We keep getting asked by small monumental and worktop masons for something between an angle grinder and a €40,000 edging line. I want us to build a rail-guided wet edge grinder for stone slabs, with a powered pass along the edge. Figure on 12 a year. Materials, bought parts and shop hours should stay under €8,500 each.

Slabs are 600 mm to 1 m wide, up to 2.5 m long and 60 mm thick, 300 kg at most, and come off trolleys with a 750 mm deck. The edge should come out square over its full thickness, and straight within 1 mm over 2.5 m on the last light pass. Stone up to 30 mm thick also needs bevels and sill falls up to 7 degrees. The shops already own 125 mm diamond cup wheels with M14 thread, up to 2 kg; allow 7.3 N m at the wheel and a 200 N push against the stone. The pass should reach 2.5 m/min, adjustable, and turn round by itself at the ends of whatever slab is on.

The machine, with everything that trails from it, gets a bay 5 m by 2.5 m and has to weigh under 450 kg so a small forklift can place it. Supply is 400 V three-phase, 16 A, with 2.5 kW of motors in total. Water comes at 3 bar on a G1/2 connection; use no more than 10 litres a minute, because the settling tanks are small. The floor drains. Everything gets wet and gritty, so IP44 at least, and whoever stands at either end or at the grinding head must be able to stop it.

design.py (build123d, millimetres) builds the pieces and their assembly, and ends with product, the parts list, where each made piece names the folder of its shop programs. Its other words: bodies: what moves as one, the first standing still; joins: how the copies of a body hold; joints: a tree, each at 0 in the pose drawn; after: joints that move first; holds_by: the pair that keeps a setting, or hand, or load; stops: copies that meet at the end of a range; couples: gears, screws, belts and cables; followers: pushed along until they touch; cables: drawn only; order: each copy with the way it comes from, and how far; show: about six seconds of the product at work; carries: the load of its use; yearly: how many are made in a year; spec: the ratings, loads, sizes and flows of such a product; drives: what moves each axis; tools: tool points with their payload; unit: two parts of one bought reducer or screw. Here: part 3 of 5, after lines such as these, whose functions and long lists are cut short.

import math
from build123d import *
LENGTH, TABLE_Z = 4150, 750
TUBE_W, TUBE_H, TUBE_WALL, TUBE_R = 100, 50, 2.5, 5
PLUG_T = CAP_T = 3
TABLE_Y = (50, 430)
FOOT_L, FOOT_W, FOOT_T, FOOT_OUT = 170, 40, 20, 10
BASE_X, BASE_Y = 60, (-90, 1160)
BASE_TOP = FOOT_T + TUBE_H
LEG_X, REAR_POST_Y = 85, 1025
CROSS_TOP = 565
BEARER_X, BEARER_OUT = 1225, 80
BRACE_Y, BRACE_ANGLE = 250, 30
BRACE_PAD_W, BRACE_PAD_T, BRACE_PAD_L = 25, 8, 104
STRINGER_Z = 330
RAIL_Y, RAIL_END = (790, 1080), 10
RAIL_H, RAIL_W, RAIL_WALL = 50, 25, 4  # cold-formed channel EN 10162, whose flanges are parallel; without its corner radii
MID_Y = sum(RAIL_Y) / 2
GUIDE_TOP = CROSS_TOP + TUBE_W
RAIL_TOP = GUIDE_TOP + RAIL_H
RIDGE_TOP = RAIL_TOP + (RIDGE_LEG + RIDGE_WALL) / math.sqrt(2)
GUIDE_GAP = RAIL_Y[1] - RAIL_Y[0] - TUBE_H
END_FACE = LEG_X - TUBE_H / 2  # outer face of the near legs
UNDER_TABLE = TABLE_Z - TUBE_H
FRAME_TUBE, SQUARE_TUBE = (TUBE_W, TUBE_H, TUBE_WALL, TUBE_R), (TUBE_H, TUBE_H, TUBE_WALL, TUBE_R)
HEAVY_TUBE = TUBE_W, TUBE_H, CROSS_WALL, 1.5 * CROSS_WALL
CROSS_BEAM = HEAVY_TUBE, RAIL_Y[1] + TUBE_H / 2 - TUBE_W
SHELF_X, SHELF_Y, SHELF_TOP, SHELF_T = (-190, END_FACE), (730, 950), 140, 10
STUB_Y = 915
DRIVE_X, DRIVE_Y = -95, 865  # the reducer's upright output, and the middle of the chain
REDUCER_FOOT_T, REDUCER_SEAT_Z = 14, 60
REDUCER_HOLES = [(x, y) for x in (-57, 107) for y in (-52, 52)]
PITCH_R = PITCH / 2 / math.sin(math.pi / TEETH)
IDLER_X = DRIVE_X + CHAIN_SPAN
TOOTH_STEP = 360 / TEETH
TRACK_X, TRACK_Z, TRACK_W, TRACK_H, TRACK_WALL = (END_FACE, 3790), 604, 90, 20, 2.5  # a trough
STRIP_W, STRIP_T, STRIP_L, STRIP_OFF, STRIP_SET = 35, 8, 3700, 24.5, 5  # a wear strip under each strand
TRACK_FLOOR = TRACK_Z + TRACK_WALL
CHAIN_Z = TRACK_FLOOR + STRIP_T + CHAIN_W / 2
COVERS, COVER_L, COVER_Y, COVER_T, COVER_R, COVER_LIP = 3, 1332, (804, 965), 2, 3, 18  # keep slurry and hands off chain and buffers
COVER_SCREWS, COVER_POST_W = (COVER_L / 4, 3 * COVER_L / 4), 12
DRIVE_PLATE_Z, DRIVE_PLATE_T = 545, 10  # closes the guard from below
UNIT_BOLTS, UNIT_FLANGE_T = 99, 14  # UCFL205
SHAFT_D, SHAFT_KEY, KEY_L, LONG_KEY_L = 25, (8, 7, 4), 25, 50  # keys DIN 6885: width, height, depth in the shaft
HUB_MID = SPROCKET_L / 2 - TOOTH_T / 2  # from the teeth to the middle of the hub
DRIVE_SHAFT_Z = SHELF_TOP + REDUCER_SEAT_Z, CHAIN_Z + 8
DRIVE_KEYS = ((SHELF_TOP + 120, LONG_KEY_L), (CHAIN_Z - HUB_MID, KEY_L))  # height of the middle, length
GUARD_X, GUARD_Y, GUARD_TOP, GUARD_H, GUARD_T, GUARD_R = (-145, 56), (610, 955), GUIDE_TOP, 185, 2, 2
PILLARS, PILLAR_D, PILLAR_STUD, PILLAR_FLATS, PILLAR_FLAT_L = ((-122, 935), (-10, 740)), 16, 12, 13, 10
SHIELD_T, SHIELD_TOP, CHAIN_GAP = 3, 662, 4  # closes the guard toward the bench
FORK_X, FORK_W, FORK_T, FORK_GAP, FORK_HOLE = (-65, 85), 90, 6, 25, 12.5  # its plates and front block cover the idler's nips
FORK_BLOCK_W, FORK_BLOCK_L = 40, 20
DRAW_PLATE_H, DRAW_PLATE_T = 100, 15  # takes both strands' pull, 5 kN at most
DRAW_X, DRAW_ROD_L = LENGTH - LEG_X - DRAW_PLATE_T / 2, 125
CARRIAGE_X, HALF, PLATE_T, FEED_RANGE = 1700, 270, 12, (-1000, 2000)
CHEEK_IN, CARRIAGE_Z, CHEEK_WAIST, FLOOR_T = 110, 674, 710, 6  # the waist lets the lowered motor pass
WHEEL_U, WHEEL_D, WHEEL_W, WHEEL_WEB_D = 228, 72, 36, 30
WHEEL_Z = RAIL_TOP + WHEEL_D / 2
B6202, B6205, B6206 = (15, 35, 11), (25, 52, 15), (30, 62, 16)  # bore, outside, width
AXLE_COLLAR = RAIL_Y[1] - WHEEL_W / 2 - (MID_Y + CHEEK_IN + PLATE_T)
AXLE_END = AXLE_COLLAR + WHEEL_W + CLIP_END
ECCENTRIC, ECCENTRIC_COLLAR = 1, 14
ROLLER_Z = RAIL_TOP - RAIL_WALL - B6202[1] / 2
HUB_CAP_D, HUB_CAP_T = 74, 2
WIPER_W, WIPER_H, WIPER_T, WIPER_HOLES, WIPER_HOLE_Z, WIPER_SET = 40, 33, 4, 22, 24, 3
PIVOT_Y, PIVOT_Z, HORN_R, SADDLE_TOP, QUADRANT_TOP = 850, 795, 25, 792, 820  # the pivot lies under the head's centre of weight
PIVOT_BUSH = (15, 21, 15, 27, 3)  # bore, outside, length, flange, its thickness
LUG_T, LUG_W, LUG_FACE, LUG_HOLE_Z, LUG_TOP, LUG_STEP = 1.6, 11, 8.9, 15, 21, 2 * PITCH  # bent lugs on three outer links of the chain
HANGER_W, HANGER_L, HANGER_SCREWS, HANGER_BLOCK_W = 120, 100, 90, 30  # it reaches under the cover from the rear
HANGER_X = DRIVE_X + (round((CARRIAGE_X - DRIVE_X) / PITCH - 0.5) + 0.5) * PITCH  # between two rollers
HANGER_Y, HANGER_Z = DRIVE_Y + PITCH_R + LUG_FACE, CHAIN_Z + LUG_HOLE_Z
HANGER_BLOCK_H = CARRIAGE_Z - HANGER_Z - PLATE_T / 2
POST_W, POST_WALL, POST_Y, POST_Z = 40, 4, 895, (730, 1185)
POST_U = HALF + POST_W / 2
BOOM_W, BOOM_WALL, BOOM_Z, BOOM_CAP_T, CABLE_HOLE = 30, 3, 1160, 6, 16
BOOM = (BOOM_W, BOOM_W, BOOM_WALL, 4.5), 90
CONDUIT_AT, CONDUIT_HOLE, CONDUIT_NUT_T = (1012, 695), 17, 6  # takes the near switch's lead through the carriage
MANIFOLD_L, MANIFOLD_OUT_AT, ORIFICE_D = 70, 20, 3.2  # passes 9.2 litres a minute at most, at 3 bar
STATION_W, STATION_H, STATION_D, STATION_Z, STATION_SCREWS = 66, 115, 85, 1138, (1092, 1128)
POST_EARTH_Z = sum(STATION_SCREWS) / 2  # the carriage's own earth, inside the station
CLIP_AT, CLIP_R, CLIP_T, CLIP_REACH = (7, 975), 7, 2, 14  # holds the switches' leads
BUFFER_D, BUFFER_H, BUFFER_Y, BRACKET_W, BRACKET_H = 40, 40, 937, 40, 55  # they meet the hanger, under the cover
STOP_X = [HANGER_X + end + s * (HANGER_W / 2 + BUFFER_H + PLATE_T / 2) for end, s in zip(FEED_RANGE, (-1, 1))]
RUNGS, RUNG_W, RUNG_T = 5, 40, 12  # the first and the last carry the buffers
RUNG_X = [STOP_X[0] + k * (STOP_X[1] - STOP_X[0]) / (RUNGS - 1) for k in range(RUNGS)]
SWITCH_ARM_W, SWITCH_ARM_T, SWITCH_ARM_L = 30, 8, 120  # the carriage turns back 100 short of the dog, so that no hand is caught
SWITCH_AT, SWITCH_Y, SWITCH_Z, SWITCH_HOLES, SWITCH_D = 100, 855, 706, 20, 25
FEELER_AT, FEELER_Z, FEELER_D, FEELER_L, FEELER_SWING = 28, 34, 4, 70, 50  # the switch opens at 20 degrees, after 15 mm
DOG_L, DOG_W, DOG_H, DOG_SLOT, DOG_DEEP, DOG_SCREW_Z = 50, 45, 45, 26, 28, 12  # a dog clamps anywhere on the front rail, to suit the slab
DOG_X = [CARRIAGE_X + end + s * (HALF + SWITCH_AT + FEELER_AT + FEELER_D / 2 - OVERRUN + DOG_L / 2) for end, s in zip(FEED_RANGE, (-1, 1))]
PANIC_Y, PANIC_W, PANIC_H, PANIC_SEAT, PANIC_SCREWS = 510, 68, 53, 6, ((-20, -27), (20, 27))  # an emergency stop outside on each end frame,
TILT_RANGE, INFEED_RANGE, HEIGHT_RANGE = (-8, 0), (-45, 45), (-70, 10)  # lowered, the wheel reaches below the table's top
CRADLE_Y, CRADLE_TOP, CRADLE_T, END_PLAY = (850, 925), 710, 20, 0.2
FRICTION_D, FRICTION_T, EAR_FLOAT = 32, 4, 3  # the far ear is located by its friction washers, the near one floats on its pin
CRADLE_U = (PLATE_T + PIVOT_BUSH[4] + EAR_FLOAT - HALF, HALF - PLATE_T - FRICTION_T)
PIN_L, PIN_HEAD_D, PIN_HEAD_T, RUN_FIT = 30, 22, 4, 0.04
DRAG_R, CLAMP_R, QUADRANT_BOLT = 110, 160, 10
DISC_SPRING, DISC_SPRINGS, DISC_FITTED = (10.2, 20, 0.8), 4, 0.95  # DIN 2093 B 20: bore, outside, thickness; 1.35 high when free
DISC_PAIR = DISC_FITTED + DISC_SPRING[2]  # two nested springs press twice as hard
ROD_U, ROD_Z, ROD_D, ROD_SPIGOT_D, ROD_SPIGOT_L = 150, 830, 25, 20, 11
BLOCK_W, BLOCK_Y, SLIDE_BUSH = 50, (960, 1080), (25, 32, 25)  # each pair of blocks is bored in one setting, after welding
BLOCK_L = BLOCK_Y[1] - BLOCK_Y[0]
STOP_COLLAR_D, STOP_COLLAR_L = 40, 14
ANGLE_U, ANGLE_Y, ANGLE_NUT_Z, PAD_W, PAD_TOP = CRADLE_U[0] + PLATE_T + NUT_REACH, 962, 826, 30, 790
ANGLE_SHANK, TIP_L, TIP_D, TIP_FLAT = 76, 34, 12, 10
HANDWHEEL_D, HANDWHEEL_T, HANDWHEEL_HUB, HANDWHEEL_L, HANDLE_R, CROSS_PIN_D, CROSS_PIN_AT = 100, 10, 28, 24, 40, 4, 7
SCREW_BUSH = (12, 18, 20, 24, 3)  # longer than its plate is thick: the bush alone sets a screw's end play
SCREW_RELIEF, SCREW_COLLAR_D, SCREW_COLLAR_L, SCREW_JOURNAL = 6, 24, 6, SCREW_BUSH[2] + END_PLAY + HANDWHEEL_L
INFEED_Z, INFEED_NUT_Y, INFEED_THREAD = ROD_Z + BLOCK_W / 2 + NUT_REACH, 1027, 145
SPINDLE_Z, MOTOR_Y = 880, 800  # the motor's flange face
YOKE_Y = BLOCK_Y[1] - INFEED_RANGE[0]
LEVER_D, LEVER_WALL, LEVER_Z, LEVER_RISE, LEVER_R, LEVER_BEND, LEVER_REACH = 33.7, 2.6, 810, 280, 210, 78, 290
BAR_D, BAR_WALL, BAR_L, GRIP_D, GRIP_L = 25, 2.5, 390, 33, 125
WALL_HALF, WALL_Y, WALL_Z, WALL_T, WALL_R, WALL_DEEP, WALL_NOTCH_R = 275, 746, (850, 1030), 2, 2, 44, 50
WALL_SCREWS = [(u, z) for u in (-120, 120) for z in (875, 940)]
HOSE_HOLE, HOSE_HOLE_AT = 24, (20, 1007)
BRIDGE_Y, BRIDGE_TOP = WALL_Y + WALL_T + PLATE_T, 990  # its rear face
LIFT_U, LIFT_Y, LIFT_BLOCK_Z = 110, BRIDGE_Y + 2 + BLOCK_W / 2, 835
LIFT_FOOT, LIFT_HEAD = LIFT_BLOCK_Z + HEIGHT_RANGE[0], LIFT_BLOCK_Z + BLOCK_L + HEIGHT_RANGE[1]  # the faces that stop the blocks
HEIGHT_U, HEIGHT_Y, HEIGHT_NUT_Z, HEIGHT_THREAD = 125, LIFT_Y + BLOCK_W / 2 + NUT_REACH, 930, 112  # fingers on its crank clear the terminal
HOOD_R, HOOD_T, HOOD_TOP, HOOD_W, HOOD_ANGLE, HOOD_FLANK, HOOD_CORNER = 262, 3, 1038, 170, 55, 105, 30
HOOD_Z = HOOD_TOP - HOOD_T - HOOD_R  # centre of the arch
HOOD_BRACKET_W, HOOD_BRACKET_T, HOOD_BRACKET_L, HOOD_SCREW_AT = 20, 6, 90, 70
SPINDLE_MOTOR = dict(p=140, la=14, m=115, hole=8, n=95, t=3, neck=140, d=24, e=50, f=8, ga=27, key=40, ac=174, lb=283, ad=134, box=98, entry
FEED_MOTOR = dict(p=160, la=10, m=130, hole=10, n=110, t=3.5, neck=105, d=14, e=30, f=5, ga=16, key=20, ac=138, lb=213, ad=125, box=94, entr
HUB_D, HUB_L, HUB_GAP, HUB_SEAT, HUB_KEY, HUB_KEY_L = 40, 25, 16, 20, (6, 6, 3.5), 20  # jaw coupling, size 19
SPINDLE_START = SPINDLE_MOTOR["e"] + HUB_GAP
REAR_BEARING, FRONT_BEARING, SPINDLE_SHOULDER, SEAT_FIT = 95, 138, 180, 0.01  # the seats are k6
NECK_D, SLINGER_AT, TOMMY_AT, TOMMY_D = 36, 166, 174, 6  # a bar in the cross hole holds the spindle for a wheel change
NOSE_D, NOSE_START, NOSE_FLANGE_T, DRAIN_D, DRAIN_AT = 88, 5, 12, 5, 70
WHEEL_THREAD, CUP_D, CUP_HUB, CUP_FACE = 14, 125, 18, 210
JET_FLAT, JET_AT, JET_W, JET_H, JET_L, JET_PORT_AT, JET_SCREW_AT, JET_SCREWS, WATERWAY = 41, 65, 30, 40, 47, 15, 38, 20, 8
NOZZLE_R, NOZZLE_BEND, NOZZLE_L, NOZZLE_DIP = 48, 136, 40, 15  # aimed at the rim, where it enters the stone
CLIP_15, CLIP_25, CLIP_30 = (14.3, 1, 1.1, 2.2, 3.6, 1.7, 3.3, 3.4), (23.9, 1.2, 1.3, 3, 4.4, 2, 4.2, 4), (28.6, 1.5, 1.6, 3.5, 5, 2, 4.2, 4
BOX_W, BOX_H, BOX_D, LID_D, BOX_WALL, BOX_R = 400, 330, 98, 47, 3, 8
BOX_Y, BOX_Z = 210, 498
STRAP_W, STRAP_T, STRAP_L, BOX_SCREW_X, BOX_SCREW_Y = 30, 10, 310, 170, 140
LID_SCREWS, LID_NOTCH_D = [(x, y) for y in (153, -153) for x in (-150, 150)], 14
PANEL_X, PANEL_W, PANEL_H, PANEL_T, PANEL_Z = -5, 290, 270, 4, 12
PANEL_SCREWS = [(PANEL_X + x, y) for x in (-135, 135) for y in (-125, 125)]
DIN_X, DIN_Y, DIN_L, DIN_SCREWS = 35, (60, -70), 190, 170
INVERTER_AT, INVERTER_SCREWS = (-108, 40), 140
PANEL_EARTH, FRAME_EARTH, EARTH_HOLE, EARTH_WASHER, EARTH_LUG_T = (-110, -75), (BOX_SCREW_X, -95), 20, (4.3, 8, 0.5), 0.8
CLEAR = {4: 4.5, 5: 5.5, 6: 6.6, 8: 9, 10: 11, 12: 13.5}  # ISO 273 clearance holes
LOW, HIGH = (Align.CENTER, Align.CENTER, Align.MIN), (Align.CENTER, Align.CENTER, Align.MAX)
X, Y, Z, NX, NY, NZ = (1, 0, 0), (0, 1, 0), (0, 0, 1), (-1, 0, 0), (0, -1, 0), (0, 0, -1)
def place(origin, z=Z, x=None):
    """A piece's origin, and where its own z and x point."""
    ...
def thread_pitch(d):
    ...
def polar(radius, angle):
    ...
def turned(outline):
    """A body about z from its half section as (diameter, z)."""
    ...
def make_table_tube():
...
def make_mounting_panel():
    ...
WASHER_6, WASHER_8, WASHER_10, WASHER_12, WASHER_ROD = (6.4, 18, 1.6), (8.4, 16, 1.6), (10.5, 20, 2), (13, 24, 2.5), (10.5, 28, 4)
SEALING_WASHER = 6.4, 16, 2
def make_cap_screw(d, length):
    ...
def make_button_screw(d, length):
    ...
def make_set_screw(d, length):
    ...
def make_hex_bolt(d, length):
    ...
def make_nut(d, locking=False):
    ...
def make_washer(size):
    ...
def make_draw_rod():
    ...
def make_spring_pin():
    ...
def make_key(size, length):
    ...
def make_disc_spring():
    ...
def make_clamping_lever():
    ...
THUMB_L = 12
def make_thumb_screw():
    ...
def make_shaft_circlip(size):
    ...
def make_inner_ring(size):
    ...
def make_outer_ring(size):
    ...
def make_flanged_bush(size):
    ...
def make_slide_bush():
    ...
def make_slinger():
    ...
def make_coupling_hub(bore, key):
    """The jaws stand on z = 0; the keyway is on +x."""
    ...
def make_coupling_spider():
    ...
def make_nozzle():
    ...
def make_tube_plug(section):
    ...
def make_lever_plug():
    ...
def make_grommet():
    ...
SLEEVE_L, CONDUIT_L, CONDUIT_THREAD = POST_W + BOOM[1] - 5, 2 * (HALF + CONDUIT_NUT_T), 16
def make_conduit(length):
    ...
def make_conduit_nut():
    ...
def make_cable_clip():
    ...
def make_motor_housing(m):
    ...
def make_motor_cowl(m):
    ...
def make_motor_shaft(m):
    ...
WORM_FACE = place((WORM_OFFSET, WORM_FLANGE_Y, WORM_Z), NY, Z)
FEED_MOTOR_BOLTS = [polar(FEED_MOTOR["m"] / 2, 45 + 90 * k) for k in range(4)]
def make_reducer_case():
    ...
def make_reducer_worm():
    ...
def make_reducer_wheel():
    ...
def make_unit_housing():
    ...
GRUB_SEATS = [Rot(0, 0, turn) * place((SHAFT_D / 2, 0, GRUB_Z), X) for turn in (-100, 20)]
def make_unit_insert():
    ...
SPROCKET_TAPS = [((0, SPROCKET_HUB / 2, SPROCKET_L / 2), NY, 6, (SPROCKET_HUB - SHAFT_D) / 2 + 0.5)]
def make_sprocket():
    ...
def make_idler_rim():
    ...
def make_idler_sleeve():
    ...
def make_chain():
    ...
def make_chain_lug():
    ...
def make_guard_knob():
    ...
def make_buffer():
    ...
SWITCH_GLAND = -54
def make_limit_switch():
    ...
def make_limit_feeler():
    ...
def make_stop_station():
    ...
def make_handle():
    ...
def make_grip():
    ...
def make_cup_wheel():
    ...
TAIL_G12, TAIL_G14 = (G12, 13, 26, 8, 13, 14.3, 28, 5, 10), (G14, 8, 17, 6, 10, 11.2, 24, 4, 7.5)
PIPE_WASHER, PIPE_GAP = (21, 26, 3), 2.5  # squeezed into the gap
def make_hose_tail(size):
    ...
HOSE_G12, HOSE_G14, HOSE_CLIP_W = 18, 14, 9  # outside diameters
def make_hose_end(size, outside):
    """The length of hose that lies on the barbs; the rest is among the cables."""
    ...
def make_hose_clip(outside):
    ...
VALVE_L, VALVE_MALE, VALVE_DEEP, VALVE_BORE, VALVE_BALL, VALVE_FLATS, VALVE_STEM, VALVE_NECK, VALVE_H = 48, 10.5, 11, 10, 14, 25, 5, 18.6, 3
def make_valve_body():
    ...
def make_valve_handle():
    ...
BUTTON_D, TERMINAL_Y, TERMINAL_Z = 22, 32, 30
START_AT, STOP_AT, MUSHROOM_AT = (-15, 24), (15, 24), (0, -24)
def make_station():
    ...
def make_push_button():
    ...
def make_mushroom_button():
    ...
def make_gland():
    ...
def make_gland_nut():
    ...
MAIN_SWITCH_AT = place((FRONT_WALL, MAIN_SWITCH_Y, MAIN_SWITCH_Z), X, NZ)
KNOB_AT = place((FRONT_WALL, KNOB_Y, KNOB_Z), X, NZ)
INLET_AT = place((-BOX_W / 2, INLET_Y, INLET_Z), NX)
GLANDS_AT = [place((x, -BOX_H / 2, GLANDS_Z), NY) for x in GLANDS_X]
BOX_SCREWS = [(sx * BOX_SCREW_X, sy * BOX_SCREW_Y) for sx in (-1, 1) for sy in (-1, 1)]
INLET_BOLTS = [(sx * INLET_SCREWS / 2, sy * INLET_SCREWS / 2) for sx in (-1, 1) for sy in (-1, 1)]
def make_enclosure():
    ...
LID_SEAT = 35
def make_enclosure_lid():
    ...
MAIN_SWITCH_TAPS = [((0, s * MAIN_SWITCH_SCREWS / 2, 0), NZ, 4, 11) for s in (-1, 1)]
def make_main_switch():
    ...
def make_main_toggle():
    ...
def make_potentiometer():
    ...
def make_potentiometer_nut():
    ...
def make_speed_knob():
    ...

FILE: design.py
def make_inlet():
    with BuildPart() as inlet:
        with BuildSketch():
            RectangleRounded(72, 72, 6)
            with Locations(*INLET_BOLTS):
                Circle(CLEAR[4] / 2, mode=Mode.SUBTRACT)
        extrude(amount=5)
        add(turned([(0, -25), (46, -25), (46, 0), (62, 0), (62, 48), (56, 48), (56, 12), (0, 12)]))
        with Locations((0, 0, 12)):
            with PolarLocations(13.25, 5):  # IEC 60309, 3P + N + E
                Cylinder(2.5, 30, align=LOW)
    return inlet.part


LUG_BARREL = (7, 0, 10)  # where an earth wire is crimped in
DIN_W, DIN_H = 35, 7.5  # EN 60715 top-hat rail


def make_din_rail():
    with BuildPart() as rail:
        with BuildSketch(Plane.YZ):
            Polygon((0, 0), (13.5, 0), (13.5, DIN_H - 1), (DIN_W / 2, DIN_H - 1), (DIN_W / 2, DIN_H), (12.5, DIN_H), (12.5, 1), (0, 1), align=None)
            mirror(about=Plane.YZ)
        extrude(amount=DIN_L / 2, both=True)
        with GridLocations(DIN_SCREWS, 0, 2, 1):
            Cylinder(CLEAR[4] / 2, 4, mode=Mode.SUBTRACT)
    return rail.part


def make_din_module(width, height, deep, poles):
    """A device that clips on the rail: a nose between two rows of terminal screws."""
    shoulder = 0.7 * deep
    with BuildPart() as module:
        with BuildSketch(Plane.YZ):
            Polygon((0, DIN_H), (DIN_W / 2, DIN_H), (DIN_W / 2, DIN_H - 1), (15.5, DIN_H - 1), (15.5, 4), (height / 2, 4), (height / 2, shoulder), (height / 4, shoulder), (height / 4, deep), (0, deep), align=None)
            mirror(about=Plane.YZ)
        extrude(amount=width / 2, both=True)
        with Locations((0, 0, shoulder)):
            with GridLocations(width / poles, 0.75 * height, poles, 2):
                Cylinder(2.2, 5, align=HIGH, mode=Mode.SUBTRACT)
    return module.part


def make_earth_lug():
    with BuildPart() as lug:
        with BuildSketch():
            Circle(4)
            Rectangle(7, 4, align=(Align.MIN, Align.CENTER))
            Circle(EARTH_WASHER[0] / 2, mode=Mode.SUBTRACT)
        extrude(amount=EARTH_LUG_T)
        with Locations((LUG_BARREL[0], 0)):
            Cylinder(2.2, LUG_BARREL[2], align=LOW)
    return lug.part


def make_inverter():
    with BuildPart() as inverter:
        Box(68, INVERTER_SCREWS + 12, 3, align=LOW)
        Box(68, 126, 108, align=LOW)
        with Locations((0, 0, 3)):
            with GridLocations(8, 0, 7, 1):  # heat sink
                Box(4, 126, 30, align=LOW, mode=Mode.SUBTRACT)
        with Locations((0, 25, 108)):  # keypad
            Box(50, 50, 3, align=LOW)
        with GridLocations(0, INVERTER_SCREWS, 1, 2):
            Cylinder(CLEAR[4] / 2, 8, mode=Mode.SUBTRACT)
    return inverter.part


# ================================================================ places
def ends(x):
    """At the near end, and as far from the far end."""
    return x, LENGTH - x


def up(z):
    return Pos(0, 0, z)


OVER = Rot(180, 0, 0)
CARRIAGE = Pos(CARRIAGE_X, 0, 0)
REDUCER = Pos(DRIVE_X, DRIVE_Y, SHELF_TOP)
DRIVE_AXIS = Pos(DRIVE_X, DRIVE_Y) * Rot(0, 0, 90)  # its teeth are in step with the chain
SPROCKET = DRIVE_AXIS * up(CHAIN_Z) * OVER
PLATE_TOP = DRIVE_PLATE_Z + DRIVE_PLATE_T
UNIT = place((DRIVE_X, DRIVE_Y, PLATE_TOP), Z, Y)
GRUBS = [UNIT * seat for seat in GRUB_SEATS]
UNIT_HEADS = [Pos(x, y, PLATE_TOP + UNIT_FLANGE_T) for x, y in DRIVE_UNIT_BOLTS]
UNIT_NUTS = [place((x, y, DRIVE_PLATE_Z), NZ) for x, y in DRIVE_UNIT_BOLTS]
IDLER = Pos(IDLER_X, DRIVE_Y, CHAIN_Z)
FORK_TOP, FORK_BACK = FORK_GAP / 2 + FORK_T, IDLER_X + FORK_X[1]
DRAW_SEATS = [place((DRAW_X, DRIVE_Y, CHAIN_Z), NX), place((DRAW_X + DRAW_PLATE_T, DRIVE_Y, CHAIN_Z), X)]
STRIPS = [place((TRACK_X[0] + STRIP_SET, DRIVE_Y - s * STRIP_OFF, TRACK_FLOOR + STRIP_T / 2), X, (0, s, 0)) for s in (1, -1)]
COVER_X = [TRACK_X[0] + k * COVER_L for k in range(COVERS)]
COVER_POSTS = [(start + x, DRIVE_Y) for start in COVER_X for x in COVER_SCREWS]
DOGS = [Pos(x, RAIL_Y[0] + (RAIL_W - DOG_SLOT) / 2, RIDGE_TOP - DOG_DEEP) for x in DOG_X]
PANICS = [place((x + s * TUBE_H / 2, PANIC_Y, CROSS_TOP - TUBE_W / 2), (s, 0, 0), (0, s, 0)) for x, s in zip(ends(LEG_X), (-1, 1))]
SWITCHES = [CARRIAGE * place((s * (HALF + SWITCH_AT), SWITCH_Y, SWITCH_Z), Z, (0, -s, 0)) for s in (-1, 1)]
FEELERS = [CARRIAGE * Pos(s * (HALF + SWITCH_AT + FEELER_AT), SWITCH_Y, SWITCH_Z) for s in (-1, 1)]
CHEEK_FACES = [(MID_Y - CHEEK_IN - PLATE_T, NY), (MID_Y + CHEEK_IN + PLATE_T, Y)]
AXLES = [CARRIAGE * place((u, y, WHEEL_Z), way) for y, way in CHEEK_FACES for u in (-WHEEL_U, WHEEL_U)]
PINS = [CARRIAGE * place((ECCENTRIC, y, ROLLER_Z), way) for y, way in CHEEK_FACES]
ROLLERS = [pin * Pos(-ECCENTRIC, 0, ECCENTRIC_COLLAR) for pin in PINS]
WHEEL_BEARINGS = [axle * up(AXLE_COLLAR + z) for axle in AXLES for z in (0, WHEEL_W - B6202[2])]
WIPERS = [CARRIAGE * place((s * HALF, y, RAIL_TOP), (s, 0, 0), (0, s, 0)) for y in RAIL_Y for s in (-1, 1)]
LUGS = [Pos(HANGER_X + k * LUG_STEP, DRIVE_Y + PITCH_R, CHAIN_Z) for k in (-1, 0, 1)]
HANGER_SEATS = [CARRIAGE * Pos(u, y, CARRIAGE_Z + FLOOR_T) for u, y in HANGER_BOLTS]
MANIFOLD = CARRIAGE * place((POST_U, POST_Y - POST_W / 2, POST_Z[1] + POST_W / 2), Y)
VALVE = MANIFOLD * place((0, 0, MANIFOLD_L + VALVE_L / 2 - VALVE_MALE), NY, Z)
STATION = CARRIAGE * place((POST_U, POST_Y - POST_W / 2, STATION_Z), NY)
BOOM_AT = CARRIAGE * place((POST_U, POST_Y + POST_W / 2, BOOM_Z), Y)
CABLE_CLIPS = [STATION * Pos(CLIP_AT[0], CLIP_AT[1] - STATION_Z), *[BOOM_AT * place(mouth, NX, NY) for mouth, *_ in BOOM_TAPS]]
CONDUIT = CARRIAGE * place((-CONDUIT_L / 2, *CONDUIT_AT), X)
PIVOTS = [CARRIAGE * place((s * HALF, PIVOT_Y, PIVOT_Z), (s, 0, 0)) for s in (-1, 1)]
EAR_U = CRADLE_U[0], CRADLE_U[1] - PLATE_T
DRAG, CLAMP = [CARRIAGE * place((HALF + FRICTION_T, *at), X, Z) for at in (DRAG_AT, CLAMP_AT)]
DISC_STACK = DRAG * up(WASHER_ROD[2])
DISCS = [DISC_STACK * up(k // 2 * DISC_PAIR + k % 2 * DISC_SPRING[2]) * (up(DISC_FITTED) * OVER if k // 2 % 2 else Location()) for k in range(DISC_SPRINGS)]
DISC_TOP = DISC_STACK * up(DISC_SPRINGS / 2 * DISC_PAIR)
BLOCKS = [*[CARRIAGE * place((u, BLOCK_Y[1], ROD_Z), NY) for u in (-ROD_U, ROD_U)], *[CARRIAGE * Pos(u, LIFT_Y, LIFT_BLOCK_Z) for u in (-LIFT_U, LIFT_U)]]
LEAD_NUTS = [CARRIAGE * at for at in (place((ANGLE_U, ANGLE_Y, ANGLE_NUT_Z), NZ, Y), place((ROD_U, INFEED_NUT_Y, INFEED_Z), Y, NX), Pos(HEIGHT_U, HEIGHT_Y, HEIGHT_NUT_Z))]
SCREW_BUSHES = [CARRIAGE * place((ROD_U, YOKE_Y + PLATE_T, INFEED_Z), Y), CARRIAGE * Pos(HEIGHT_U, HEIGHT_Y, LIFT_HEAD + PLATE_T)]
INFEED_SCREW, HEIGHT_SCREW = [at * up(SCREW_BUSH[4] - SCREW_BUSH[2] - END_PLAY) for at in SCREW_BUSHES]
ANGLE_SCREW = CARRIAGE * Pos(ANGLE_U, ANGLE_Y, PAD_TOP + ANGLE_SHANK) * Rot(0, 0, 90)
HANDWHEELS = [ANGLE_SCREW, *[at * up(SCREW_JOURNAL - HANDWHEEL_L) for at in (INFEED_SCREW, HEIGHT_SCREW)]]
ROD_ENDS = [CARRIAGE * place((u, y, ROD_Z), way) for y, way in ((BRIDGE_Y - PLATE_T, NY), (YOKE_Y + PLATE_T, Y)) for u in (-ROD_U, ROD_U)]
COLLAR = CARRIAGE * place((ROD_U, BLOCK_Y[0] - INFEED_RANGE[1], ROD_Z), NY)
NOSE = CARRIAGE * place((0, MOTOR_Y, SPINDLE_Z), NY)
SPINDLE = NOSE * Rot(0, 0, 90)  # its keyway lies in line with the motor's key
HUBS = [SPINDLE * up(SPINDLE_MOTOR["e"]), SPINDLE * up(SPINDLE_START) * OVER]
JET = NOSE * Pos(-JET_FLAT - JET_W / 2, 0, JET_AT)
NOZZLE = JET * place(JET_TAPS[1][0], NX, (0, *polar(1, 90 + NOZZLE_DIP)))
BOOM_GLAND, INLET_TAIL = BOOM_AT * up(BOOM[1] + BOOM_CAP_T), VALVE * place((VALVE_L / 2 + PIPE_GAP, 0, 0), X)
OUTLET_TAIL, JET_TAIL = MANIFOLD * place(MANIFOLD_TAPS[1][0], NX), JET * place(JET_TAPS[0][0], Y)
LEVER = CARRIAGE * place((0, YOKE_Y + PLATE_T + LEVER_D / 2, LEVER_Z), NX, NY)
WALL = CARRIAGE * place((0, WALL_Y, 0), NY)
HOOD = WALL * Pos(0, HOOD_Z)
HOOD_SCREWS = [HOOD * up(HOOD_SCREW_AT) * seat * up(HOOD_T) for seat in HOOD_SEATS]
HOOD_SAG = HOOD_BRACKET_W**2 / 8 / HOOD_R  # a flat bracket under the arch touches with its edges
BOX = place((END_FACE - STRAP_T, BOX_Y, BOX_Z), NX, NY)
PANEL = BOX * up(PANEL_Z + PANEL_T)
EARTHS = [at * up(EARTH_WASHER[2]) for at in (PANEL * Pos(PANEL_EARTH), BOX * Pos(FRAME_EARTH) * Rot(0, 0, 180), STATION * Pos(0, POST_EARTH_Z - STATION_Z))]

if __name__ == "__main__":
    screw_4x8, screw_6x12, washer_8, washer_12, nut_12 = make_button_screw(4, 8), make_button_screw(6, 12), make_washer(WASHER_8), make_washer(WASHER_12), make_nut(12)
    inner_6202, outer_6202, nut_bracket, slide_block = make_inner_ring(B6202), make_outer_ring(B6202), make_nut_bracket(), make_slide_block()
    assembly = Compound(children=[
        *[place((x, BASE_Y[0] + CAP_T, FOOT_T + TUBE_H / 2), Y) * make_base_beam() for x in ends(BASE_X)],  # Base beam
        *[place((x, y, FOOT_T + TUBE_H / 2), way) * make_end_cap() for x in ends(BASE_X) for y, way in ((BASE_Y[0], Y), (BASE_Y[1], NY))],  # End cap
        *[place((x - FOOT_L / 2, y + s * (FOOT_OUT - FOOT_W / 2), FOOT_T / 2), X) * make_foot() for x in ends(BASE_X) for y, s in zip(BASE_Y, (-1, 1))],  # Foot
        *[place((x, y + s * FOOT_OUT, FOOT_T / 2), (0, s, 0)) * make_anchor_tab() for x in ends(BASE_X) for y, s in zip(BASE_Y, (-1, 1))],  # Anchor tab
        *[place((x, TABLE_Y[0], BASE_TOP), Z, Y) * make_front_leg() for x in ends(LEG_X)],  # Front leg
        *[place((x, REAR_POST_Y, BASE_TOP), Z, Y) * make_rear_post() for x in ends(LEG_X)],  # Rear post
        *[place((x, TUBE_W, CROSS_TOP - TUBE_W / 2), Y, way) * make_cross_beam() for x, way in zip(ends(LEG_X), (NZ, Z))],  # Cross beam
        *[place((x, TABLE_Y[1], CROSS_TOP), Z, Y) * make_table_post() for x in ends(LEG_X)],  # Table post
        Pos(LEG_X, SHELF_Y[0] + TUBE_H / 2, BASE_TOP) * make_drive_post(),  # Drive post-1
        Pos(END_FACE - TUBE_H / 2, STUB_Y, BASE_TOP) * make_shelf_stub(),  # Shelf stub-1
        up(SHELF_TOP - SHELF_T) * make_shelf(),  # Shelf-1
        up(DRIVE_PLATE_Z) * make_drive_plate(),  # Drive plate-1
        place((END_FACE - SHIELD_T, 0, 0), X) * make_chain_shield(),  # Chain shield-1
        *[place((END_FACE - STRAP_T / 2, BOX_Y + y, BOX_Z - STRAP_L / 2), Z, Y) * make_box_strap() for y in (-BOX_SCREW_X, BOX_SCREW_X)],  # Box strap
        place((BASE_X + TUBE_W / 2, REAR_POST_Y, STRINGER_Z), X) * make_stringer(),  # Stringer-1
        *[place((RAIL_END + PLUG_T, y, CROSS_TOP + TUBE_W / 2), X, Z) * make_guide_tube() for y in RAIL_Y],  # Guide tube
        *[place((x, RAIL_Y[0] + TUBE_H / 2, TRACK_Z - RUNG_T / 2), Y) * make_rung() for x in RUNG_X],  # Rung

        place((TRACK_X[0], DRIVE_Y, TRACK_Z), X) * make_chain_track(),  # Chain track-1
        *[Pos(x, y, TRACK_FLOOR) * make_cover_post() for x, y in COVER_POSTS],  # Cover post
        place((LENGTH - LEG_X, MID_Y - GUIDE_GAP / 2, CROSS_TOP + DRAW_PLATE_H / 2), Y, Z) * make_draw_plate(),  # Draw plate-1
        *[place((x, BUFFER_Y, TRACK_Z), Z, Y) * make_stop_bracket() for x in STOP_X],  # Stop bracket
        *[place((RAIL_END, y - s * RAIL_W / 2, GUIDE_TOP + RAIL_H / 2), X, (0, 0, -s)) * make_rail() for y, s in zip(RAIL_Y, (1, -1))],  # Rail
        place((LENGTH / 2, RAIL_Y[0], RIDGE_TOP), X, (0, *polar(1, -135))) * make_rail_ridge(),  # Rail ridge-1
        *[Pos(x, BRACE_Y, FOOT_T + TUBE_H / 2 / polar(1, BRACE_ANGLE)[0]) * Rot(0, 0, turn) * Rot(0, -BRACE_ANGLE, 0) * place((0, 0, 0), X, Z) * make_brace() for x, turn in zip(ends(BASE_X + TUBE_W / 2), (0, 180))],  # Brace
        *[place((x, BRACE_Y + BRACE_PAD_L / 2, BASE_TOP + BRACE_PAD_T / 2), NY) * make_brace_pad() for x in ends(BASE_X + (TUBE_W - BRACE_PAD_W) / 2)],  # Brace pad
        *[Pos(x, RAIL_Y[0] - TUBE_H, CROSS_TOP) * make_bearer_hanger() for x in ends(BEARER_X)],  # Bearer hanger
        *[place((x, -BEARER_OUT, UNDER_TABLE - TUBE_H / 2), Y) * make_bearer() for x in ends(BEARER_X)],  # Bearer
        *[place((PLUG_T, y, TABLE_Z - TUBE_H / 2), X) * make_table_tube() for y in TABLE_Y],  # Table tube
        place((LENGTH / 2, TUBE_W, TABLE_Z - TUBE_H / 2), Y) * make_table_tie(),  # Table tie-1
        *[place((x, y, TABLE_Z - TUBE_H / 2), way) * make_tube_plug(FRAME_TUBE) for y in TABLE_Y for x, way in zip(ends(PLUG_T), (NX, X))],  # Tube plug
        *[place((x, y, CROSS_TOP + TUBE_W / 2), way, Z) * make_tube_plug(FRAME_TUBE) for y in RAIL_Y for x, way in zip(ends(RAIL_END + PLUG_T), (NX, X))],  # Tube plug
        *[place((x, TUBE_W + CROSS_BEAM[1], CROSS_TOP - TUBE_W / 2), Y, Z) * make_tube_plug(HEAVY_TUBE) for x in ends(LEG_X)],  # Cross beam plug

        REDUCER * make_reducer_case(),  # Reducer case-1
        REDUCER * WORM_FACE * make_reducer_worm(),  # Reducer worm-1
        DRIVE_AXIS * up(SHELF_TOP) * make_reducer_wheel(),  # Reducer wheel-1
        REDUCER * WORM_FACE * make_motor_housing(FEED_MOTOR),  # Feed motor housing-1
        REDUCER * WORM_FACE * make_motor_cowl(FEED_MOTOR),  # Feed motor cowl-1
        REDUCER * WORM_FACE * make_motor_shaft(FEED_MOTOR),  # Feed motor shaft-1
        *[REDUCER * WORM_FACE * Pos(x, y, -FEED_MOTOR["la"]) * OVER * make_hex_bolt(8, 20) for x, y in FEED_MOTOR_BOLTS],  # Feed motor bolt
        *[REDUCER * Pos(x, y, REDUCER_FOOT_T) * washer_8 for x, y in REDUCER_HOLES],  # Reducer washer
        *[REDUCER * Pos(x, y, REDUCER_FOOT_T + WASHER_8[2]) * make_hex_bolt(8, 25) for x, y in REDUCER_HOLES],  # Reducer bolt
        DRIVE_AXIS * up(DRIVE_SHAFT_Z[0]) * make_drive_shaft(),  # Drive shaft-1
        DRIVE_AXIS * place((SHAFT_D / 2 - SHAFT_KEY[2], 0, DRIVE_KEYS[0][0]), X, Z) * make_key(SHAFT_KEY, LONG_KEY_L),  # Reducer key-1
        SPROCKET * place((SHAFT_D / 2 - SHAFT_KEY[2], 0, HUB_MID), X, Z) * make_key(SHAFT_KEY, KEY_L),  # Sprocket key-1
        SPROCKET * make_sprocket(),  # Sprocket-1
        SPROCKET * place(SPROCKET_TAPS[0][0], Y) * make_set_screw(6, 10),  # Sprocket set screw-1
        UNIT * make_unit_housing(),  # Flange bearing housing-1
        UNIT * make_unit_insert(),  # Flange bearing insert-1
        *[at * up(5) * make_set_screw(6, 5) for at in GRUBS],  # Flange bearing grub screw
        *[at * washer_12 for at in UNIT_HEADS + UNIT_NUTS],  # Flange bearing washer
        *[at * up(WASHER_12[2]) * make_hex_bolt(12, 45) for at in UNIT_HEADS],  # Flange bearing bolt
        *[at * up(WASHER_12[2]) * nut_12 for at in UNIT_NUTS],  # Flange bearing nut
        *[at * make_wear_strip() for at in STRIPS],  # Wear strip
        *[Pos(TRACK_X[0] + z, DRIVE_Y + y, TRACK_FLOOR + STRIP_T) * make_button_screw(4, 12) for (y, _, z), *_ in TRACK_TAPS],  # Strip screw
        Pos(DRIVE_X, DRIVE_Y, CHAIN_Z) * make_chain(),  # Feed chain-1
        *[IDLER * up(z) * make_fork_plate() for z in (-FORK_TOP, FORK_GAP / 2)],  # Fork plate
        *[IDLER * place((x, 0, 0), X) * make_fork_block() for x in (FORK_X[0], FORK_X[1] - FORK_BLOCK_L)],  # Fork block
        IDLER * Rot(0, 0, 90 - TOOTH_STEP / 2) * make_idler_rim(),  # Idler sprocket-1
        IDLER * make_idler_sleeve(),  # Idler sleeve-1
        IDLER * up(FORK_TOP) * make_hex_bolt(12, 55),  # Idler bolt-1
        IDLER * up(-FORK_TOP) * OVER * make_nut(12, True),  # Idler nut-1
        place((FORK_BACK - FORK_BLOCK_L + DRAW_ROD_L, DRIVE_Y, CHAIN_Z), X) * make_draw_rod(),  # Draw rod-1
        *[at * nut_12 for at in (place((FORK_BACK, DRIVE_Y, CHAIN_Z), X), *DRAW_SEATS)],  # Draw nut
        *[Pos(x, y, PLATE_TOP) * make_guard_pillar() for x, y in PILLARS],  # Guard pillar
        up(GUARD_TOP) * make_drive_guard(),  # Drive guard-1
        Pos(*PILLARS[0], GUARD_TOP) * make_guard_knob(),  # Guard knob-1
        Pos(*PILLARS[1], GUARD_TOP) * make_button_screw(8, 16),  # Guard screw-1

        *[place((x + s * PLATE_T / 2, BUFFER_Y, HANGER_Z), (s, 0, 0)) * make_buffer() for x, s in zip(STOP_X, (1, -1))],  # Buffer
        *[Pos(x, 0, GUIDE_TOP + COVER_T) * make_chain_cover() for x in COVER_X],  # Chain cover
        *[Pos(x, y, GUIDE_TOP + COVER_T) * screw_6x12 for x, y in COVER_POSTS],  # Chain cover screw
        *[at * make_trip_dog() for at in DOGS],  # Trip dog
        *[Pos(x, RAIL_Y[0] - RAIL_W / 2 - THUMB_L, RIDGE_TOP - DOG_DEEP + DOG_SCREW_Z) * Rot(90, 0, 0) * make_thumb_screw() for x in DOG_X],  # Dog thumb screw
        *[at * make_stop_station() for at in PANICS],  # Stop station
        *[at * up(PANIC_H) * make_mushroom_button() for at in PANICS],  # Stop station button
        *[at * Pos(x, y, PANIC_SEAT) * make_cap_screw(4, 12) for at in PANICS for x, y in PANIC_SCREWS],  # Stop station screw

        up(CARRIAGE_Z) * CARRIAGE * make_carriage_floor(),  # Carriage floor-1
        *[CARRIAGE * place((0, y, 0), NY) * make_cheek() for y in (MID_Y - CHEEK_IN, MID_Y + CHEEK_IN + PLATE_T)],  # Cheek
        CARRIAGE * place((-HALF, 0, 0), X) * make_end_plate(),  # End plate-1
        CARRIAGE * place((HALF - PLATE_T, 0, 0), X) * make_quadrant_plate(),  # Quadrant plate-1
        CARRIAGE * Pos(ANGLE_U, ANGLE_Y, CARRIAGE_Z + FLOOR_T) * make_angle_pad(),  # Angle pad-1
        *[CARRIAGE * place((s * WHEEL_U, y, WHEEL_Z), (0, -s, 0), (s, 0, 0)) * make_wheel_guard() for y in RAIL_Y for s in (-1, 1)],  # Wheel guard
        *[CARRIAGE * place((s * HALF, SWITCH_Y, SWITCH_Z - SWITCH_ARM_T / 2), (s, 0, 0), (0, s, 0)) * make_switch_arm() for s in (-1, 1)],  # Switch arm
        CARRIAGE * Pos(POST_U, POST_Y, POST_Z[0]) * make_post(),  # Post-1
        BOOM_AT * make_boom(),  # Boom-1
        BOOM_AT * up(BOOM[1]) * make_boom_cap(),  # Boom cap-1
        MANIFOLD * make_water_manifold(),  # Water manifold-1
        *[at * make_wheel_axle() for at in AXLES],  # Wheel axle
        *[at * make_eccentric_pin() for at in PINS],  # Eccentric pin
        *[at * up(-PLATE_T) * OVER * washer_12 for at in AXLES + PINS],  # Axle washer
        *[at * up(-PLATE_T - WASHER_12[2]) * OVER * make_nut(12, True) for at in AXLES + PINS],  # Axle nut
        *[at * up(AXLE_COLLAR) * make_guide_wheel() for at in AXLES[:2]],  # Guide wheel
        *[at * up(AXLE_COLLAR) * make_plain_wheel() for at in AXLES[2:]],  # Plain wheel
        *[at * inner_6202 for at in WHEEL_BEARINGS + ROLLERS],  # Wheel bearing inner ring
        *[at * outer_6202 for at in WHEEL_BEARINGS + ROLLERS],  # Wheel bearing outer ring
        *[at * up(B6202[2]) * make_shaft_circlip(CLIP_15) for at in WHEEL_BEARINGS[1::2] + ROLLERS],  # Axle circlip
        *[at * up(AXLE_END) * make_hub_cap() for at in AXLES],  # Hub cap
        *[at * up(AXLE_END + HUB_CAP_T) * screw_4x8 for at in AXLES],  # Hub cap screw
        *[at * make_ridge_wiper() for at in WIPERS[:2]],  # Ridge wiper
        *[at * make_wiper() for at in WIPERS[2:]],  # Wiper
        *[at * Pos(s * WIPER_HOLES / 2, WIPER_HOLE_Z, WIPER_T) * screw_4x8 for at in WIPERS for s in (-1, 1)],  # Wiper screw
        *[at * make_limit_switch() for at in SWITCHES],  # Limit switch
        *[at * make_limit_feeler() for at in FEELERS],  # Limit switch feeler
        *[at * Pos(s * SWITCH_HOLES / 2, 0, SWITCH_D) * make_cap_screw(4, 30) for at in SWITCHES for s in (-1, 1)],  # Limit switch screw
        CONDUIT * make_conduit(CONDUIT_L),  # Conduit-1
        *[CONDUIT * up(z) * make_conduit_nut() for z in (0, CONDUIT_L - CONDUIT_NUT_T)],  # Conduit nut
        place((HANGER_X, HANGER_Y, HANGER_Z), Y, NX) * make_chain_hanger(),  # Chain hanger-1
        place((HANGER_X - HANGER_W / 2, HANGER_BOLTS[0][1], CARRIAGE_Z - HANGER_BLOCK_H / 2), X) * make_hanger_block(),  # Hanger block-1
        *[at * make_washer(WASHER_10) for at in HANGER_SEATS],  # Hanger washer
        *[at * up(WASHER_10[2]) * make_cap_screw(10, 50) for at in HANGER_SEATS],  # Hanger screw
        *[at * make_chain_lug() for at in LUGS],  # Chain lug
        *[at * place((0, LUG_FACE - LUG_T, LUG_HOLE_Z), NY) * make_cap_screw(4, 8) for at in LUGS],  # Chain screw
        VALVE * make_valve_body(),  # Water valve-1
        VALVE * make_valve_handle(),  # Water valve handle-1
        INLET_TAIL * up(-(PIPE_GAP + PIPE_WASHER[2]) / 2) * make_washer(PIPE_WASHER),  # Pipe washer-1
        INLET_TAIL * make_hose_tail(TAIL_G12),  # Inlet hose tail-1
        *[at * make_hose_tail(TAIL_G14) for at in (OUTLET_TAIL, JET_TAIL)],  # Hose tail
        INLET_TAIL * up(TAIL_G12[3]) * make_hose_end(TAIL_G12, HOSE_G12),  # Inlet hose end-1
        INLET_TAIL * up(TAIL_G12[3] + HOSE_CLIP_W) * make_hose_clip(HOSE_G12),  # Inlet hose clip-1
        *[at * up(TAIL_G14[3]) * make_hose_end(TAIL_G14, HOSE_G14) for at in (OUTLET_TAIL, JET_TAIL)],  # Hose end
        *[at * up(TAIL_G14[3] + HOSE_CLIP_W) * make_hose_clip(HOSE_G14) for at in (OUTLET_TAIL, JET_TAIL)],  # Hose clip
        STATION * make_station(),  # Button station-1
        STATION * Pos(*START_AT, STATION_D) * make_push_button(),  # Start button-1
        STATION * Pos(*STOP_AT, STATION_D) * make_push_button(),  # Stop button-1
        STATION * Pos(*MUSHROOM_AT, STATION_D) * make_mushroom_button(),  # Emergency stop button-1
        *[STATION * Pos(0, z - STATION_Z, -POST_WALL) * OVER * make_cap_screw(5, 16) for z in STATION_SCREWS],  # Station screw
        STATION * Pos(0, BOOM_Z - STATION_Z) * OVER * make_conduit(SLEEVE_L),  # Cable sleeve-1
        *[at * make_cable_clip() for at in CABLE_CLIPS],  # Cable clip
        *[at * up(CLIP_T) * make_cap_screw(4, 8) for at in CABLE_CLIPS],  # Clip screw

        *[at * up(-PLATE_T) * OVER * make_flanged_bush(PIVOT_BUSH) for at in PIVOTS],  # Pivot bush
        *[at * up(END_PLAY) * make_pivot_pin() for at in PIVOTS],  # Pivot pin
        CARRIAGE * place((CRADLE_U[0], sum(CRADLE_Y) / 2, CRADLE_TOP - CRADLE_T / 2), X) * make_cradle_plate(),  # Cradle plate-1
        *[CARRIAGE * place((u, 0, 0), X) * make_cradle_ear() for u in EAR_U],  # Cradle ear
        *[CARRIAGE * place((u - PLATE_T / 2, 0, 0), X) * make_cradle_web() for u in (-ROD_U, ROD_U)],  # Cradle web
        *[CARRIAGE * Pos(u + PLATE_T / 2, PIVOT_Y, PIVOT_Z + PIN_D / 2 + 10) * make_set_screw(6, 10) for u in EAR_U],  # Pivot set screw
        *[at * up(z) * make_friction_washer() for at in (DRAG, CLAMP) for z in (-2 * FRICTION_T - PLATE_T, -FRICTION_T)],  # Friction washer
        *[at * make_washer(WASHER_ROD) for at in (DRAG, CLAMP)],  # Pressure washer
        CARRIAGE * place((EAR_U[1], *DRAG_AT), NX) * make_hex_bolt(QUADRANT_BOLT, 60),  # Drag bolt-1
        *[at * make_disc_spring() for at in DISCS],  # Disc spring
        DISC_TOP * make_washer(WASHER_10),  # Drag washer-1
        DISC_TOP * up(WASHER_10[2]) * make_nut(QUADRANT_BOLT, True),  # Drag nut-1
        CLAMP * up(WASHER_ROD[2]) * make_clamping_lever(),  # Clamping lever-1
        *[at * up(-PLATE_T) * nut_bracket for at in LEAD_NUTS],  # Nut bracket
        *[at * slide_block for at in BLOCKS],  # Slide block
        *[at * up(z) * make_slide_bush() for at in BLOCKS for z in (0, BLOCK_L - SLIDE_BUSH[2])],  # Slide bush
        *[at * make_lead_nut() for at in LEAD_NUTS],  # Lead nut
        *[at * Pos(mouth) * make_cap_screw(5, 16) for at in LEAD_NUTS for mouth, *_ in NUT_HOLES],  # Lead nut screw
        ANGLE_SCREW * make_angle_screw(),  # Angle screw-1
        ANGLE_SCREW * place((0, 0, STOP_PIN_Z), X) * make_spring_pin(),  # Stop pin-1
        INFEED_SCREW * make_infeed_screw(),  # Infeed screw-1
        HEIGHT_SCREW * make_height_screw(),  # Height screw-1
        *[at * make_flanged_bush(SCREW_BUSH) for at in SCREW_BUSHES],  # Screw bush
        *[at * make_handwheel() for at in HANDWHEELS],  # Handwheel
        *[at * place((0, 0, CROSS_PIN_AT), X) * make_spring_pin() for at in HANDWHEELS],  # Handwheel pin
        *[at * Pos(0, HANDLE_R, HANDWHEEL_L) * make_handle() for at in HANDWHEELS],  # Handwheel handle

        CARRIAGE * place((0, BRIDGE_Y, 0), NY) * make_bridge_plate(),  # Bridge plate-1
        CARRIAGE * up(LIFT_HEAD) * make_head_bar(),  # Head bar-1
        *[CARRIAGE * Pos(u, LIFT_Y, LIFT_FOOT - PLATE_T) * make_rod_lug() for u in (-LIFT_U, LIFT_U)],  # Rod lug
        *[CARRIAGE * Pos(u, LIFT_Y, LIFT_FOOT) * make_lift_rod() for u in (-LIFT_U, LIFT_U)],  # Lift rod
        *[CARRIAGE * place((s * (LIFT_U + (ROD_D - RUN_FIT) / 2 + 10), LIFT_Y, LIFT_HEAD + PLATE_T / 2), (s, 0, 0)) * make_set_screw(6, 10) for s in (-1, 1)],  # Lift rod set screw
        *[CARRIAGE * place((u, BRIDGE_Y, ROD_Z), Y) * make_slide_rod() for u in (-ROD_U, ROD_U)],  # Slide rod
        *[at * make_washer(WASHER_ROD) for at in ROD_ENDS],  # Rod washer
        *[at * up(WASHER_ROD[2]) * make_cap_screw(10, 25) for at in ROD_ENDS],  # Rod screw
        COLLAR * make_stop_collar(),  # Stop collar-1
        COLLAR * place((ROD_D / 2 + 10, 0, STOP_COLLAR_L / 2), X) * make_set_screw(6, 10),  # Collar set screw-1
        CARRIAGE * place((0, YOKE_Y + PLATE_T, 0), NY) * make_yoke(),  # Yoke-1
        LEVER * make_lever(),  # Lever-1
        LEVER * place((0, 0, 0), NY) * make_lever_plug(),  # Lever plug-1
        LEVER * Pos(*BAR_AT, -BAR_L / 2) * make_handlebar(),  # Handlebar-1
        *[LEVER * Pos(BAR_AT) * turn * up(BAR_L / 2 + 4 - GRIP_L) * make_grip() for turn in (Location(), OVER)],  # Grip
        NOSE * make_motor_plate(),  # Motor plate-1
        NOSE * make_motor_housing(SPINDLE_MOTOR),  # Spindle motor housing-1
        NOSE * make_motor_cowl(SPINDLE_MOTOR),  # Spindle motor cowl-1
        NOSE * make_motor_shaft(SPINDLE_MOTOR),  # Spindle motor shaft-1
        NOSE * make_nose_housing(),  # Nose housing-1
        *[NOSE * Pos(u, z, PLATE_T + NOSE_FLANGE_T) * make_cap_screw(8, 35) for u, z in MOTOR_BOLTS],  # Nose screw
        HUBS[0] * make_coupling_hub(SPINDLE_MOTOR["d"], SHAFT_KEY),  # Motor coupling hub-1
        HUBS[1] * make_coupling_hub(HUB_SEAT, HUB_KEY),  # Spindle coupling hub-1
        HUBS[0] * make_coupling_spider(),  # Coupling spider-1
        *[at * place((-bore / 2 - 6, 0, -HUB_L / 2), NX) * make_set_screw(5, 6) for at, bore in zip(HUBS, (SPINDLE_MOTOR["d"], HUB_SEAT))],  # Coupling set screw
        SPINDLE * make_spindle(),  # Spindle-1
        SPINDLE * place((HUB_SEAT / 2 - HUB_KEY[2], 0, HUB_KEY_AT), X, Z) * make_key(HUB_KEY, HUB_KEY_L),  # Spindle key-1
        NOSE * up(REAR_BEARING) * make_inner_ring(B6205),  # Rear bearing inner ring-1
        NOSE * up(REAR_BEARING) * make_outer_ring(B6205),  # Rear bearing outer ring-1
        NOSE * up(FRONT_BEARING) * make_inner_ring(B6206),  # Front bearing inner ring-1
        NOSE * up(FRONT_BEARING) * make_outer_ring(B6206),  # Front bearing outer ring-1
        NOSE * up(REAR_BEARING - CLIP_25[1]) * make_shaft_circlip(CLIP_25),  # Rear spindle circlip-1
        NOSE * up(FRONT_BEARING - CLIP_30[1]) * make_shaft_circlip(CLIP_30),  # Front spindle circlip-1
        NOSE * make_nose_cover(),  # Nose cover-1
        *[NOSE * Pos(mouth) * make_cap_screw(5, 16) for mouth, *_ in NOSE_COVER_HOLES],  # Nose cover screw
        NOSE * up(SLINGER_AT) * make_slinger(),  # Slinger-1
        NOSE * up(SPINDLE_SHOULDER) * make_cup_wheel(),  # Diamond cup wheel-1
        NOSE * up(SPINDLE_SHOULDER + CUP_HUB) * make_washer(WASHER_6),  # Keeper washer-1
        NOSE * up(SPINDLE_SHOULDER + CUP_HUB + WASHER_6[2]) * screw_6x12,  # Keeper screw-1
        JET * make_nozzle_block(),  # Nozzle block-1
        *[JET * place(mouth, NX) * make_cap_screw(5, 40) for mouth, *_ in JET_HOLES[2:]],  # Nozzle block screw
        NOZZLE * make_nozzle(),  # Nozzle-1
        WALL * make_splash_wall(),  # Splash wall-1
        WALL * Pos(HOSE_HOLE_AT) * make_grommet(),  # Hose grommet-1
        *[WALL * Pos(u, z) * screw_6x12 for u, z in WALL_SCREWS],  # Wall screw
        *[HOOD * seat * up(-HOOD_BRACKET_T / 2 - sag) * Rot(90, 0, 0) * make_hood_bracket() for seat, sag in zip(HOOD_SEATS, (HOOD_SAG, 0) * 2)],  # Hood bracket
        HOOD * make_hood(),  # Hood-1
        *[at * make_washer(WASHER_6) for at in HOOD_SCREWS],  # Hood washer
        *[at * up(WASHER_6[2]) * screw_6x12 for at in HOOD_SCREWS],  # Hood screw

        BOX * make_enclosure(),  # Control box-1
        *[BOX * Pos(x, y, BOX_WALL) * make_washer(SEALING_WASHER) for x, y in BOX_SCREWS],  # Box washer
        *[BOX * Pos(x, y, BOX_WALL + SEALING_WASHER[2]) * make_cap_screw(6, 12) for x, y in BOX_SCREWS],  # Box screw
        BOX * up(BOX_D) * make_enclosure_lid(),  # Control box lid-1

        *[BOX * Pos(x, y, BOX_D + LID_SEAT) * make_cap_screw(4, 45) for x, y in LID_SCREWS],  # Lid screw
        BOX * up(PANEL_Z) * make_mounting_panel(),  # Mounting panel-1
        *[PANEL * Pos(x, y) * make_button_screw(4, 12) for x, y in PANEL_SCREWS],  # Panel screw
        *[PANEL * Pos(DIN_X, y) * make_din_rail() for y in DIN_Y],  # Mounting rail
        *[PANEL * Pos(x, y, 1) * screw_4x8 for x, y in DIN_BOLTS],  # Mounting rail screw
        *[at * up(-EARTH_WASHER[2]) * make_washer(EARTH_WASHER) for at in EARTHS],  # Earth lock washer
        *[at * make_earth_lug() for at in EARTHS],  # Earth lug
        *[at * up(EARTH_LUG_T) * screw_4x8 for at in EARTHS],  # Earth screw
        PANEL * Pos(INVERTER_AT) * make_inverter(),  # Inverter-1
        *[PANEL * Pos(x, y, 3) * screw_4x8 for x, y in INVERTER_BOLTS],  # Inverter screw
        PANEL * Pos(-35, DIN_Y[0]) * make_din_module(45, 89, 85, 3),  # Motor breaker-1
        PANEL * Pos(12, DIN_Y[0]) * make_din_module(45, 77, 92, 4),  # Contactor-1
        PANEL * Pos(54, DIN_Y[0]) * make_din_module(36, 82, 72, 3),  # Feed breaker-1
        PANEL * Pos(83, DIN_Y[0]) * make_din_module(18, 90, 62, 2),  # Power supply-1
        PANEL * Pos(-50, DIN_Y[1]) * make_din_module(18, 90, 65, 3),  # Phase relay-1
        PANEL * Pos(-29, DIN_Y[1]) * make_din_module(22.5, 90, 100, 4),  # Safety relay-1
        PANEL * Pos(10, DIN_Y[1]) * make_din_module(54, 90, 58, 10),  # Logic relay-1
        PANEL * Pos(82, DIN_Y[1]) * make_din_module(84, 48, 47, 14),  # Terminal row-1
        BOX * MAIN_SWITCH_AT * make_main_switch(),  # Main switch-1
        BOX * MAIN_SWITCH_AT * make_main_toggle(),  # Main switch toggle-1
        *[BOX * MAIN_SWITCH_AT * Pos(0, y, BOX_WALL) * make_button_screw(4, 12) for (_, y, _), *_ in MAIN_SWITCH_TAPS],  # Main switch screw
        BOX * KNOB_AT * make_potentiometer(),  # Potentiometer-1
        BOX * KNOB_AT * up(BOX_WALL) * make_potentiometer_nut(),  # Potentiometer nut-1
        BOX * KNOB_AT * make_speed_knob(),  # Speed knob-1
        *[at * make_gland() for at in (*(BOX * at for at in GLANDS_AT), BOOM_GLAND)],  # Cable gland
        *[BOX * at * up(-BOX_WALL) * OVER * make_gland_nut() for at in GLANDS_AT],  # Gland nut
        BOX * INLET_AT * make_inlet(),  # Mains inlet-1
        *[BOX * INLET_AT * Pos(x, y, 5) * make_cap_screw(4, 12) for x, y in INLET_BOLTS],  # Inlet screw
        *[BOX * INLET_AT * Pos(x, y, -BOX_WALL) * OVER * make_nut(4) for x, y in INLET_BOLTS],  # Inlet nut
    ])


# ================================================================ product
def copies(name, first, last=None):
    """copies("Foot", 4) gives Foot-1 to Foot-4; copies("Foot", 3, 4) the last two."""
    return [f"{name}-{k}" for k in (range(first, last + 1) if last else range(1, first + 1))]


def point(at, x=0, y=0, z=0):
    return [round(v, 3) for v in (at * Pos(x, y, z)).position]


def heading(at, way=Z):
    return [round(b - a, 3) for a, b in zip(point(at), point(at, *way))]


def threads(holes, pitch=None):
    return [{"male": False, "d": d, "pitch": pitch or thread_pitch(d), "from": list(mouth), "to": list(Vector(mouth) + Vector(way) * depth)} for mouth, way, d, depth in holes]


def male(d, pitch, start, end):
    return [{"male": True, "d": d, "pitch": pitch, "from": [0, 0, start], "to": [0, 0, end]}]


def made(name, material="mild steel S235", finish="#2f5f96 paint", **more):
    return {name: {"folder": name.lower().replace(" ", "_"), "material": material, "finish": finish, **more}}


def bought(name, what, material=None, finish=None, grams=None, **more):
    return {name: {"bought": what, **{k: v for k, v in (("material", material), ("finish", finish), ("grams", grams)) if v}, **more}}


def put(names, way=Z, travel=60, **more):
    return {"put": [names] if isinstance(names, str) else names, "from": list(way), "travel": travel, **more}


def put_by(names, *moves):
    """Several straight moves, each as (way, travel), from the place outward."""
    return {"put": [names] if isinstance(names, str) else names, "path": [[round(v * travel, 2) for v in way] for way, travel in moves]}


def group(name, way, travel, *steps):
    return [{"group": name, "steps": list(steps)}, put("@" + name, way, travel)]


def hinge(name, on, moves, at, **more):
    return {"name": name, "type": "hinge", "on": on, "moves": moves, "at": point(at), "axis": heading(at), **more}


def on(body, at, x=0, y=0, z=0, way=Z):
    """A cable's station, given in the axes of a place."""
    return body, point(at, x, y, z), heading(at, way)


def fixed(*stations):
    return [("frame", at, way) for at, way in stations]


def in_box(*stations):
    """Stations inside the control box, in the panel's axes."""
    return [on("frame", PANEL, *at, way) for at, way in stations]


def cable(d, finish, *stations):
    return {"d": d, "finish": finish, "through": [[body, list(at), list(way)] for body, at, way in stations]}


def wires(d, *stations, finish="black rubber"):
    return cable(d, finish, *in_box(*stations))


def out_of_gland(k):
    return [on("frame", BOX * GLANDS_AT[k], z=z) for z in (-14, 30)]


def drip_loop(k):
    """From a gland, and up behind the box to the near cross beam."""
    x, y, _ = point(BOX * GLANDS_AT[k])
    return [*out_of_gland(k), *fixed(((x, y - 70, 228), NY), ((x + 50, y - 150, 295), (1, -0.2, 0.3)), ((INSIDE, y - 140, 390), Z))]


def trailing(k, z, out):
    """On along the cross beam, and over the floor behind the bench."""
    y = point(BOX * GLANDS_AT[k])[1]
    return [*drip_loop(k), *fixed(((INSIDE, y, z), Y), ((INSIDE, 690, z), Y), ((135 + out, 900, z - 20), (0, 1, -0.2)), ((160 + out, 1180, 150), (0.1, 0.5, -1)),
                                  ((420, 1380 - out, 6), (1, 0.3, 0)), ((1700, 1520 - out, 6), X), ((3700, 1560 - out, 6), X), ((3900 - out, 1400, 6), NY))]


def switch_lead(k, side, *between):
    """From a limit switch, through the clip on the post, into the station."""
    return cable(5, "black rubber", on("carriage", SWITCHES[k], 0, SWITCH_GLAND, SWITCH_D / 2, NY), *between,
                 *[on("carriage", CABLE_CLIPS[0], side - CLIP_REACH, y, CLIP_R, Y) for y in (-7, 7)], *[on("carriage", STATION, side, y, 45, Y) for y in (-STATION_H / 2 - 22, -TERMINAL_Y)])


INSIDE = LEG_X + TUBE_H / 2 + 8
BLUE, DARK, CREAM = "#2f5f96 paint", "#343a36 paint", "#d9dac6 plastic"
SPINDLE_MOTOR_NAME = "IEC induction motor 90L B14, 2.2 kW, 2870 rpm, 230/400 V"
FEED_MOTOR_NAME = "IEC induction motor 71 B5, 0.25 kW, 1370 rpm, 230/400 V"
REDUCER_NAME = "worm reducer size 50, 80:1, 65 N m, with built-in torque limiter set to 65 N m, foot mounted, upright hollow output 25, input 71 B5"
UNIT_NAME = "two-bolt flange ball bearing UCFL205, sealed, bore 25, locked by two grub screws"
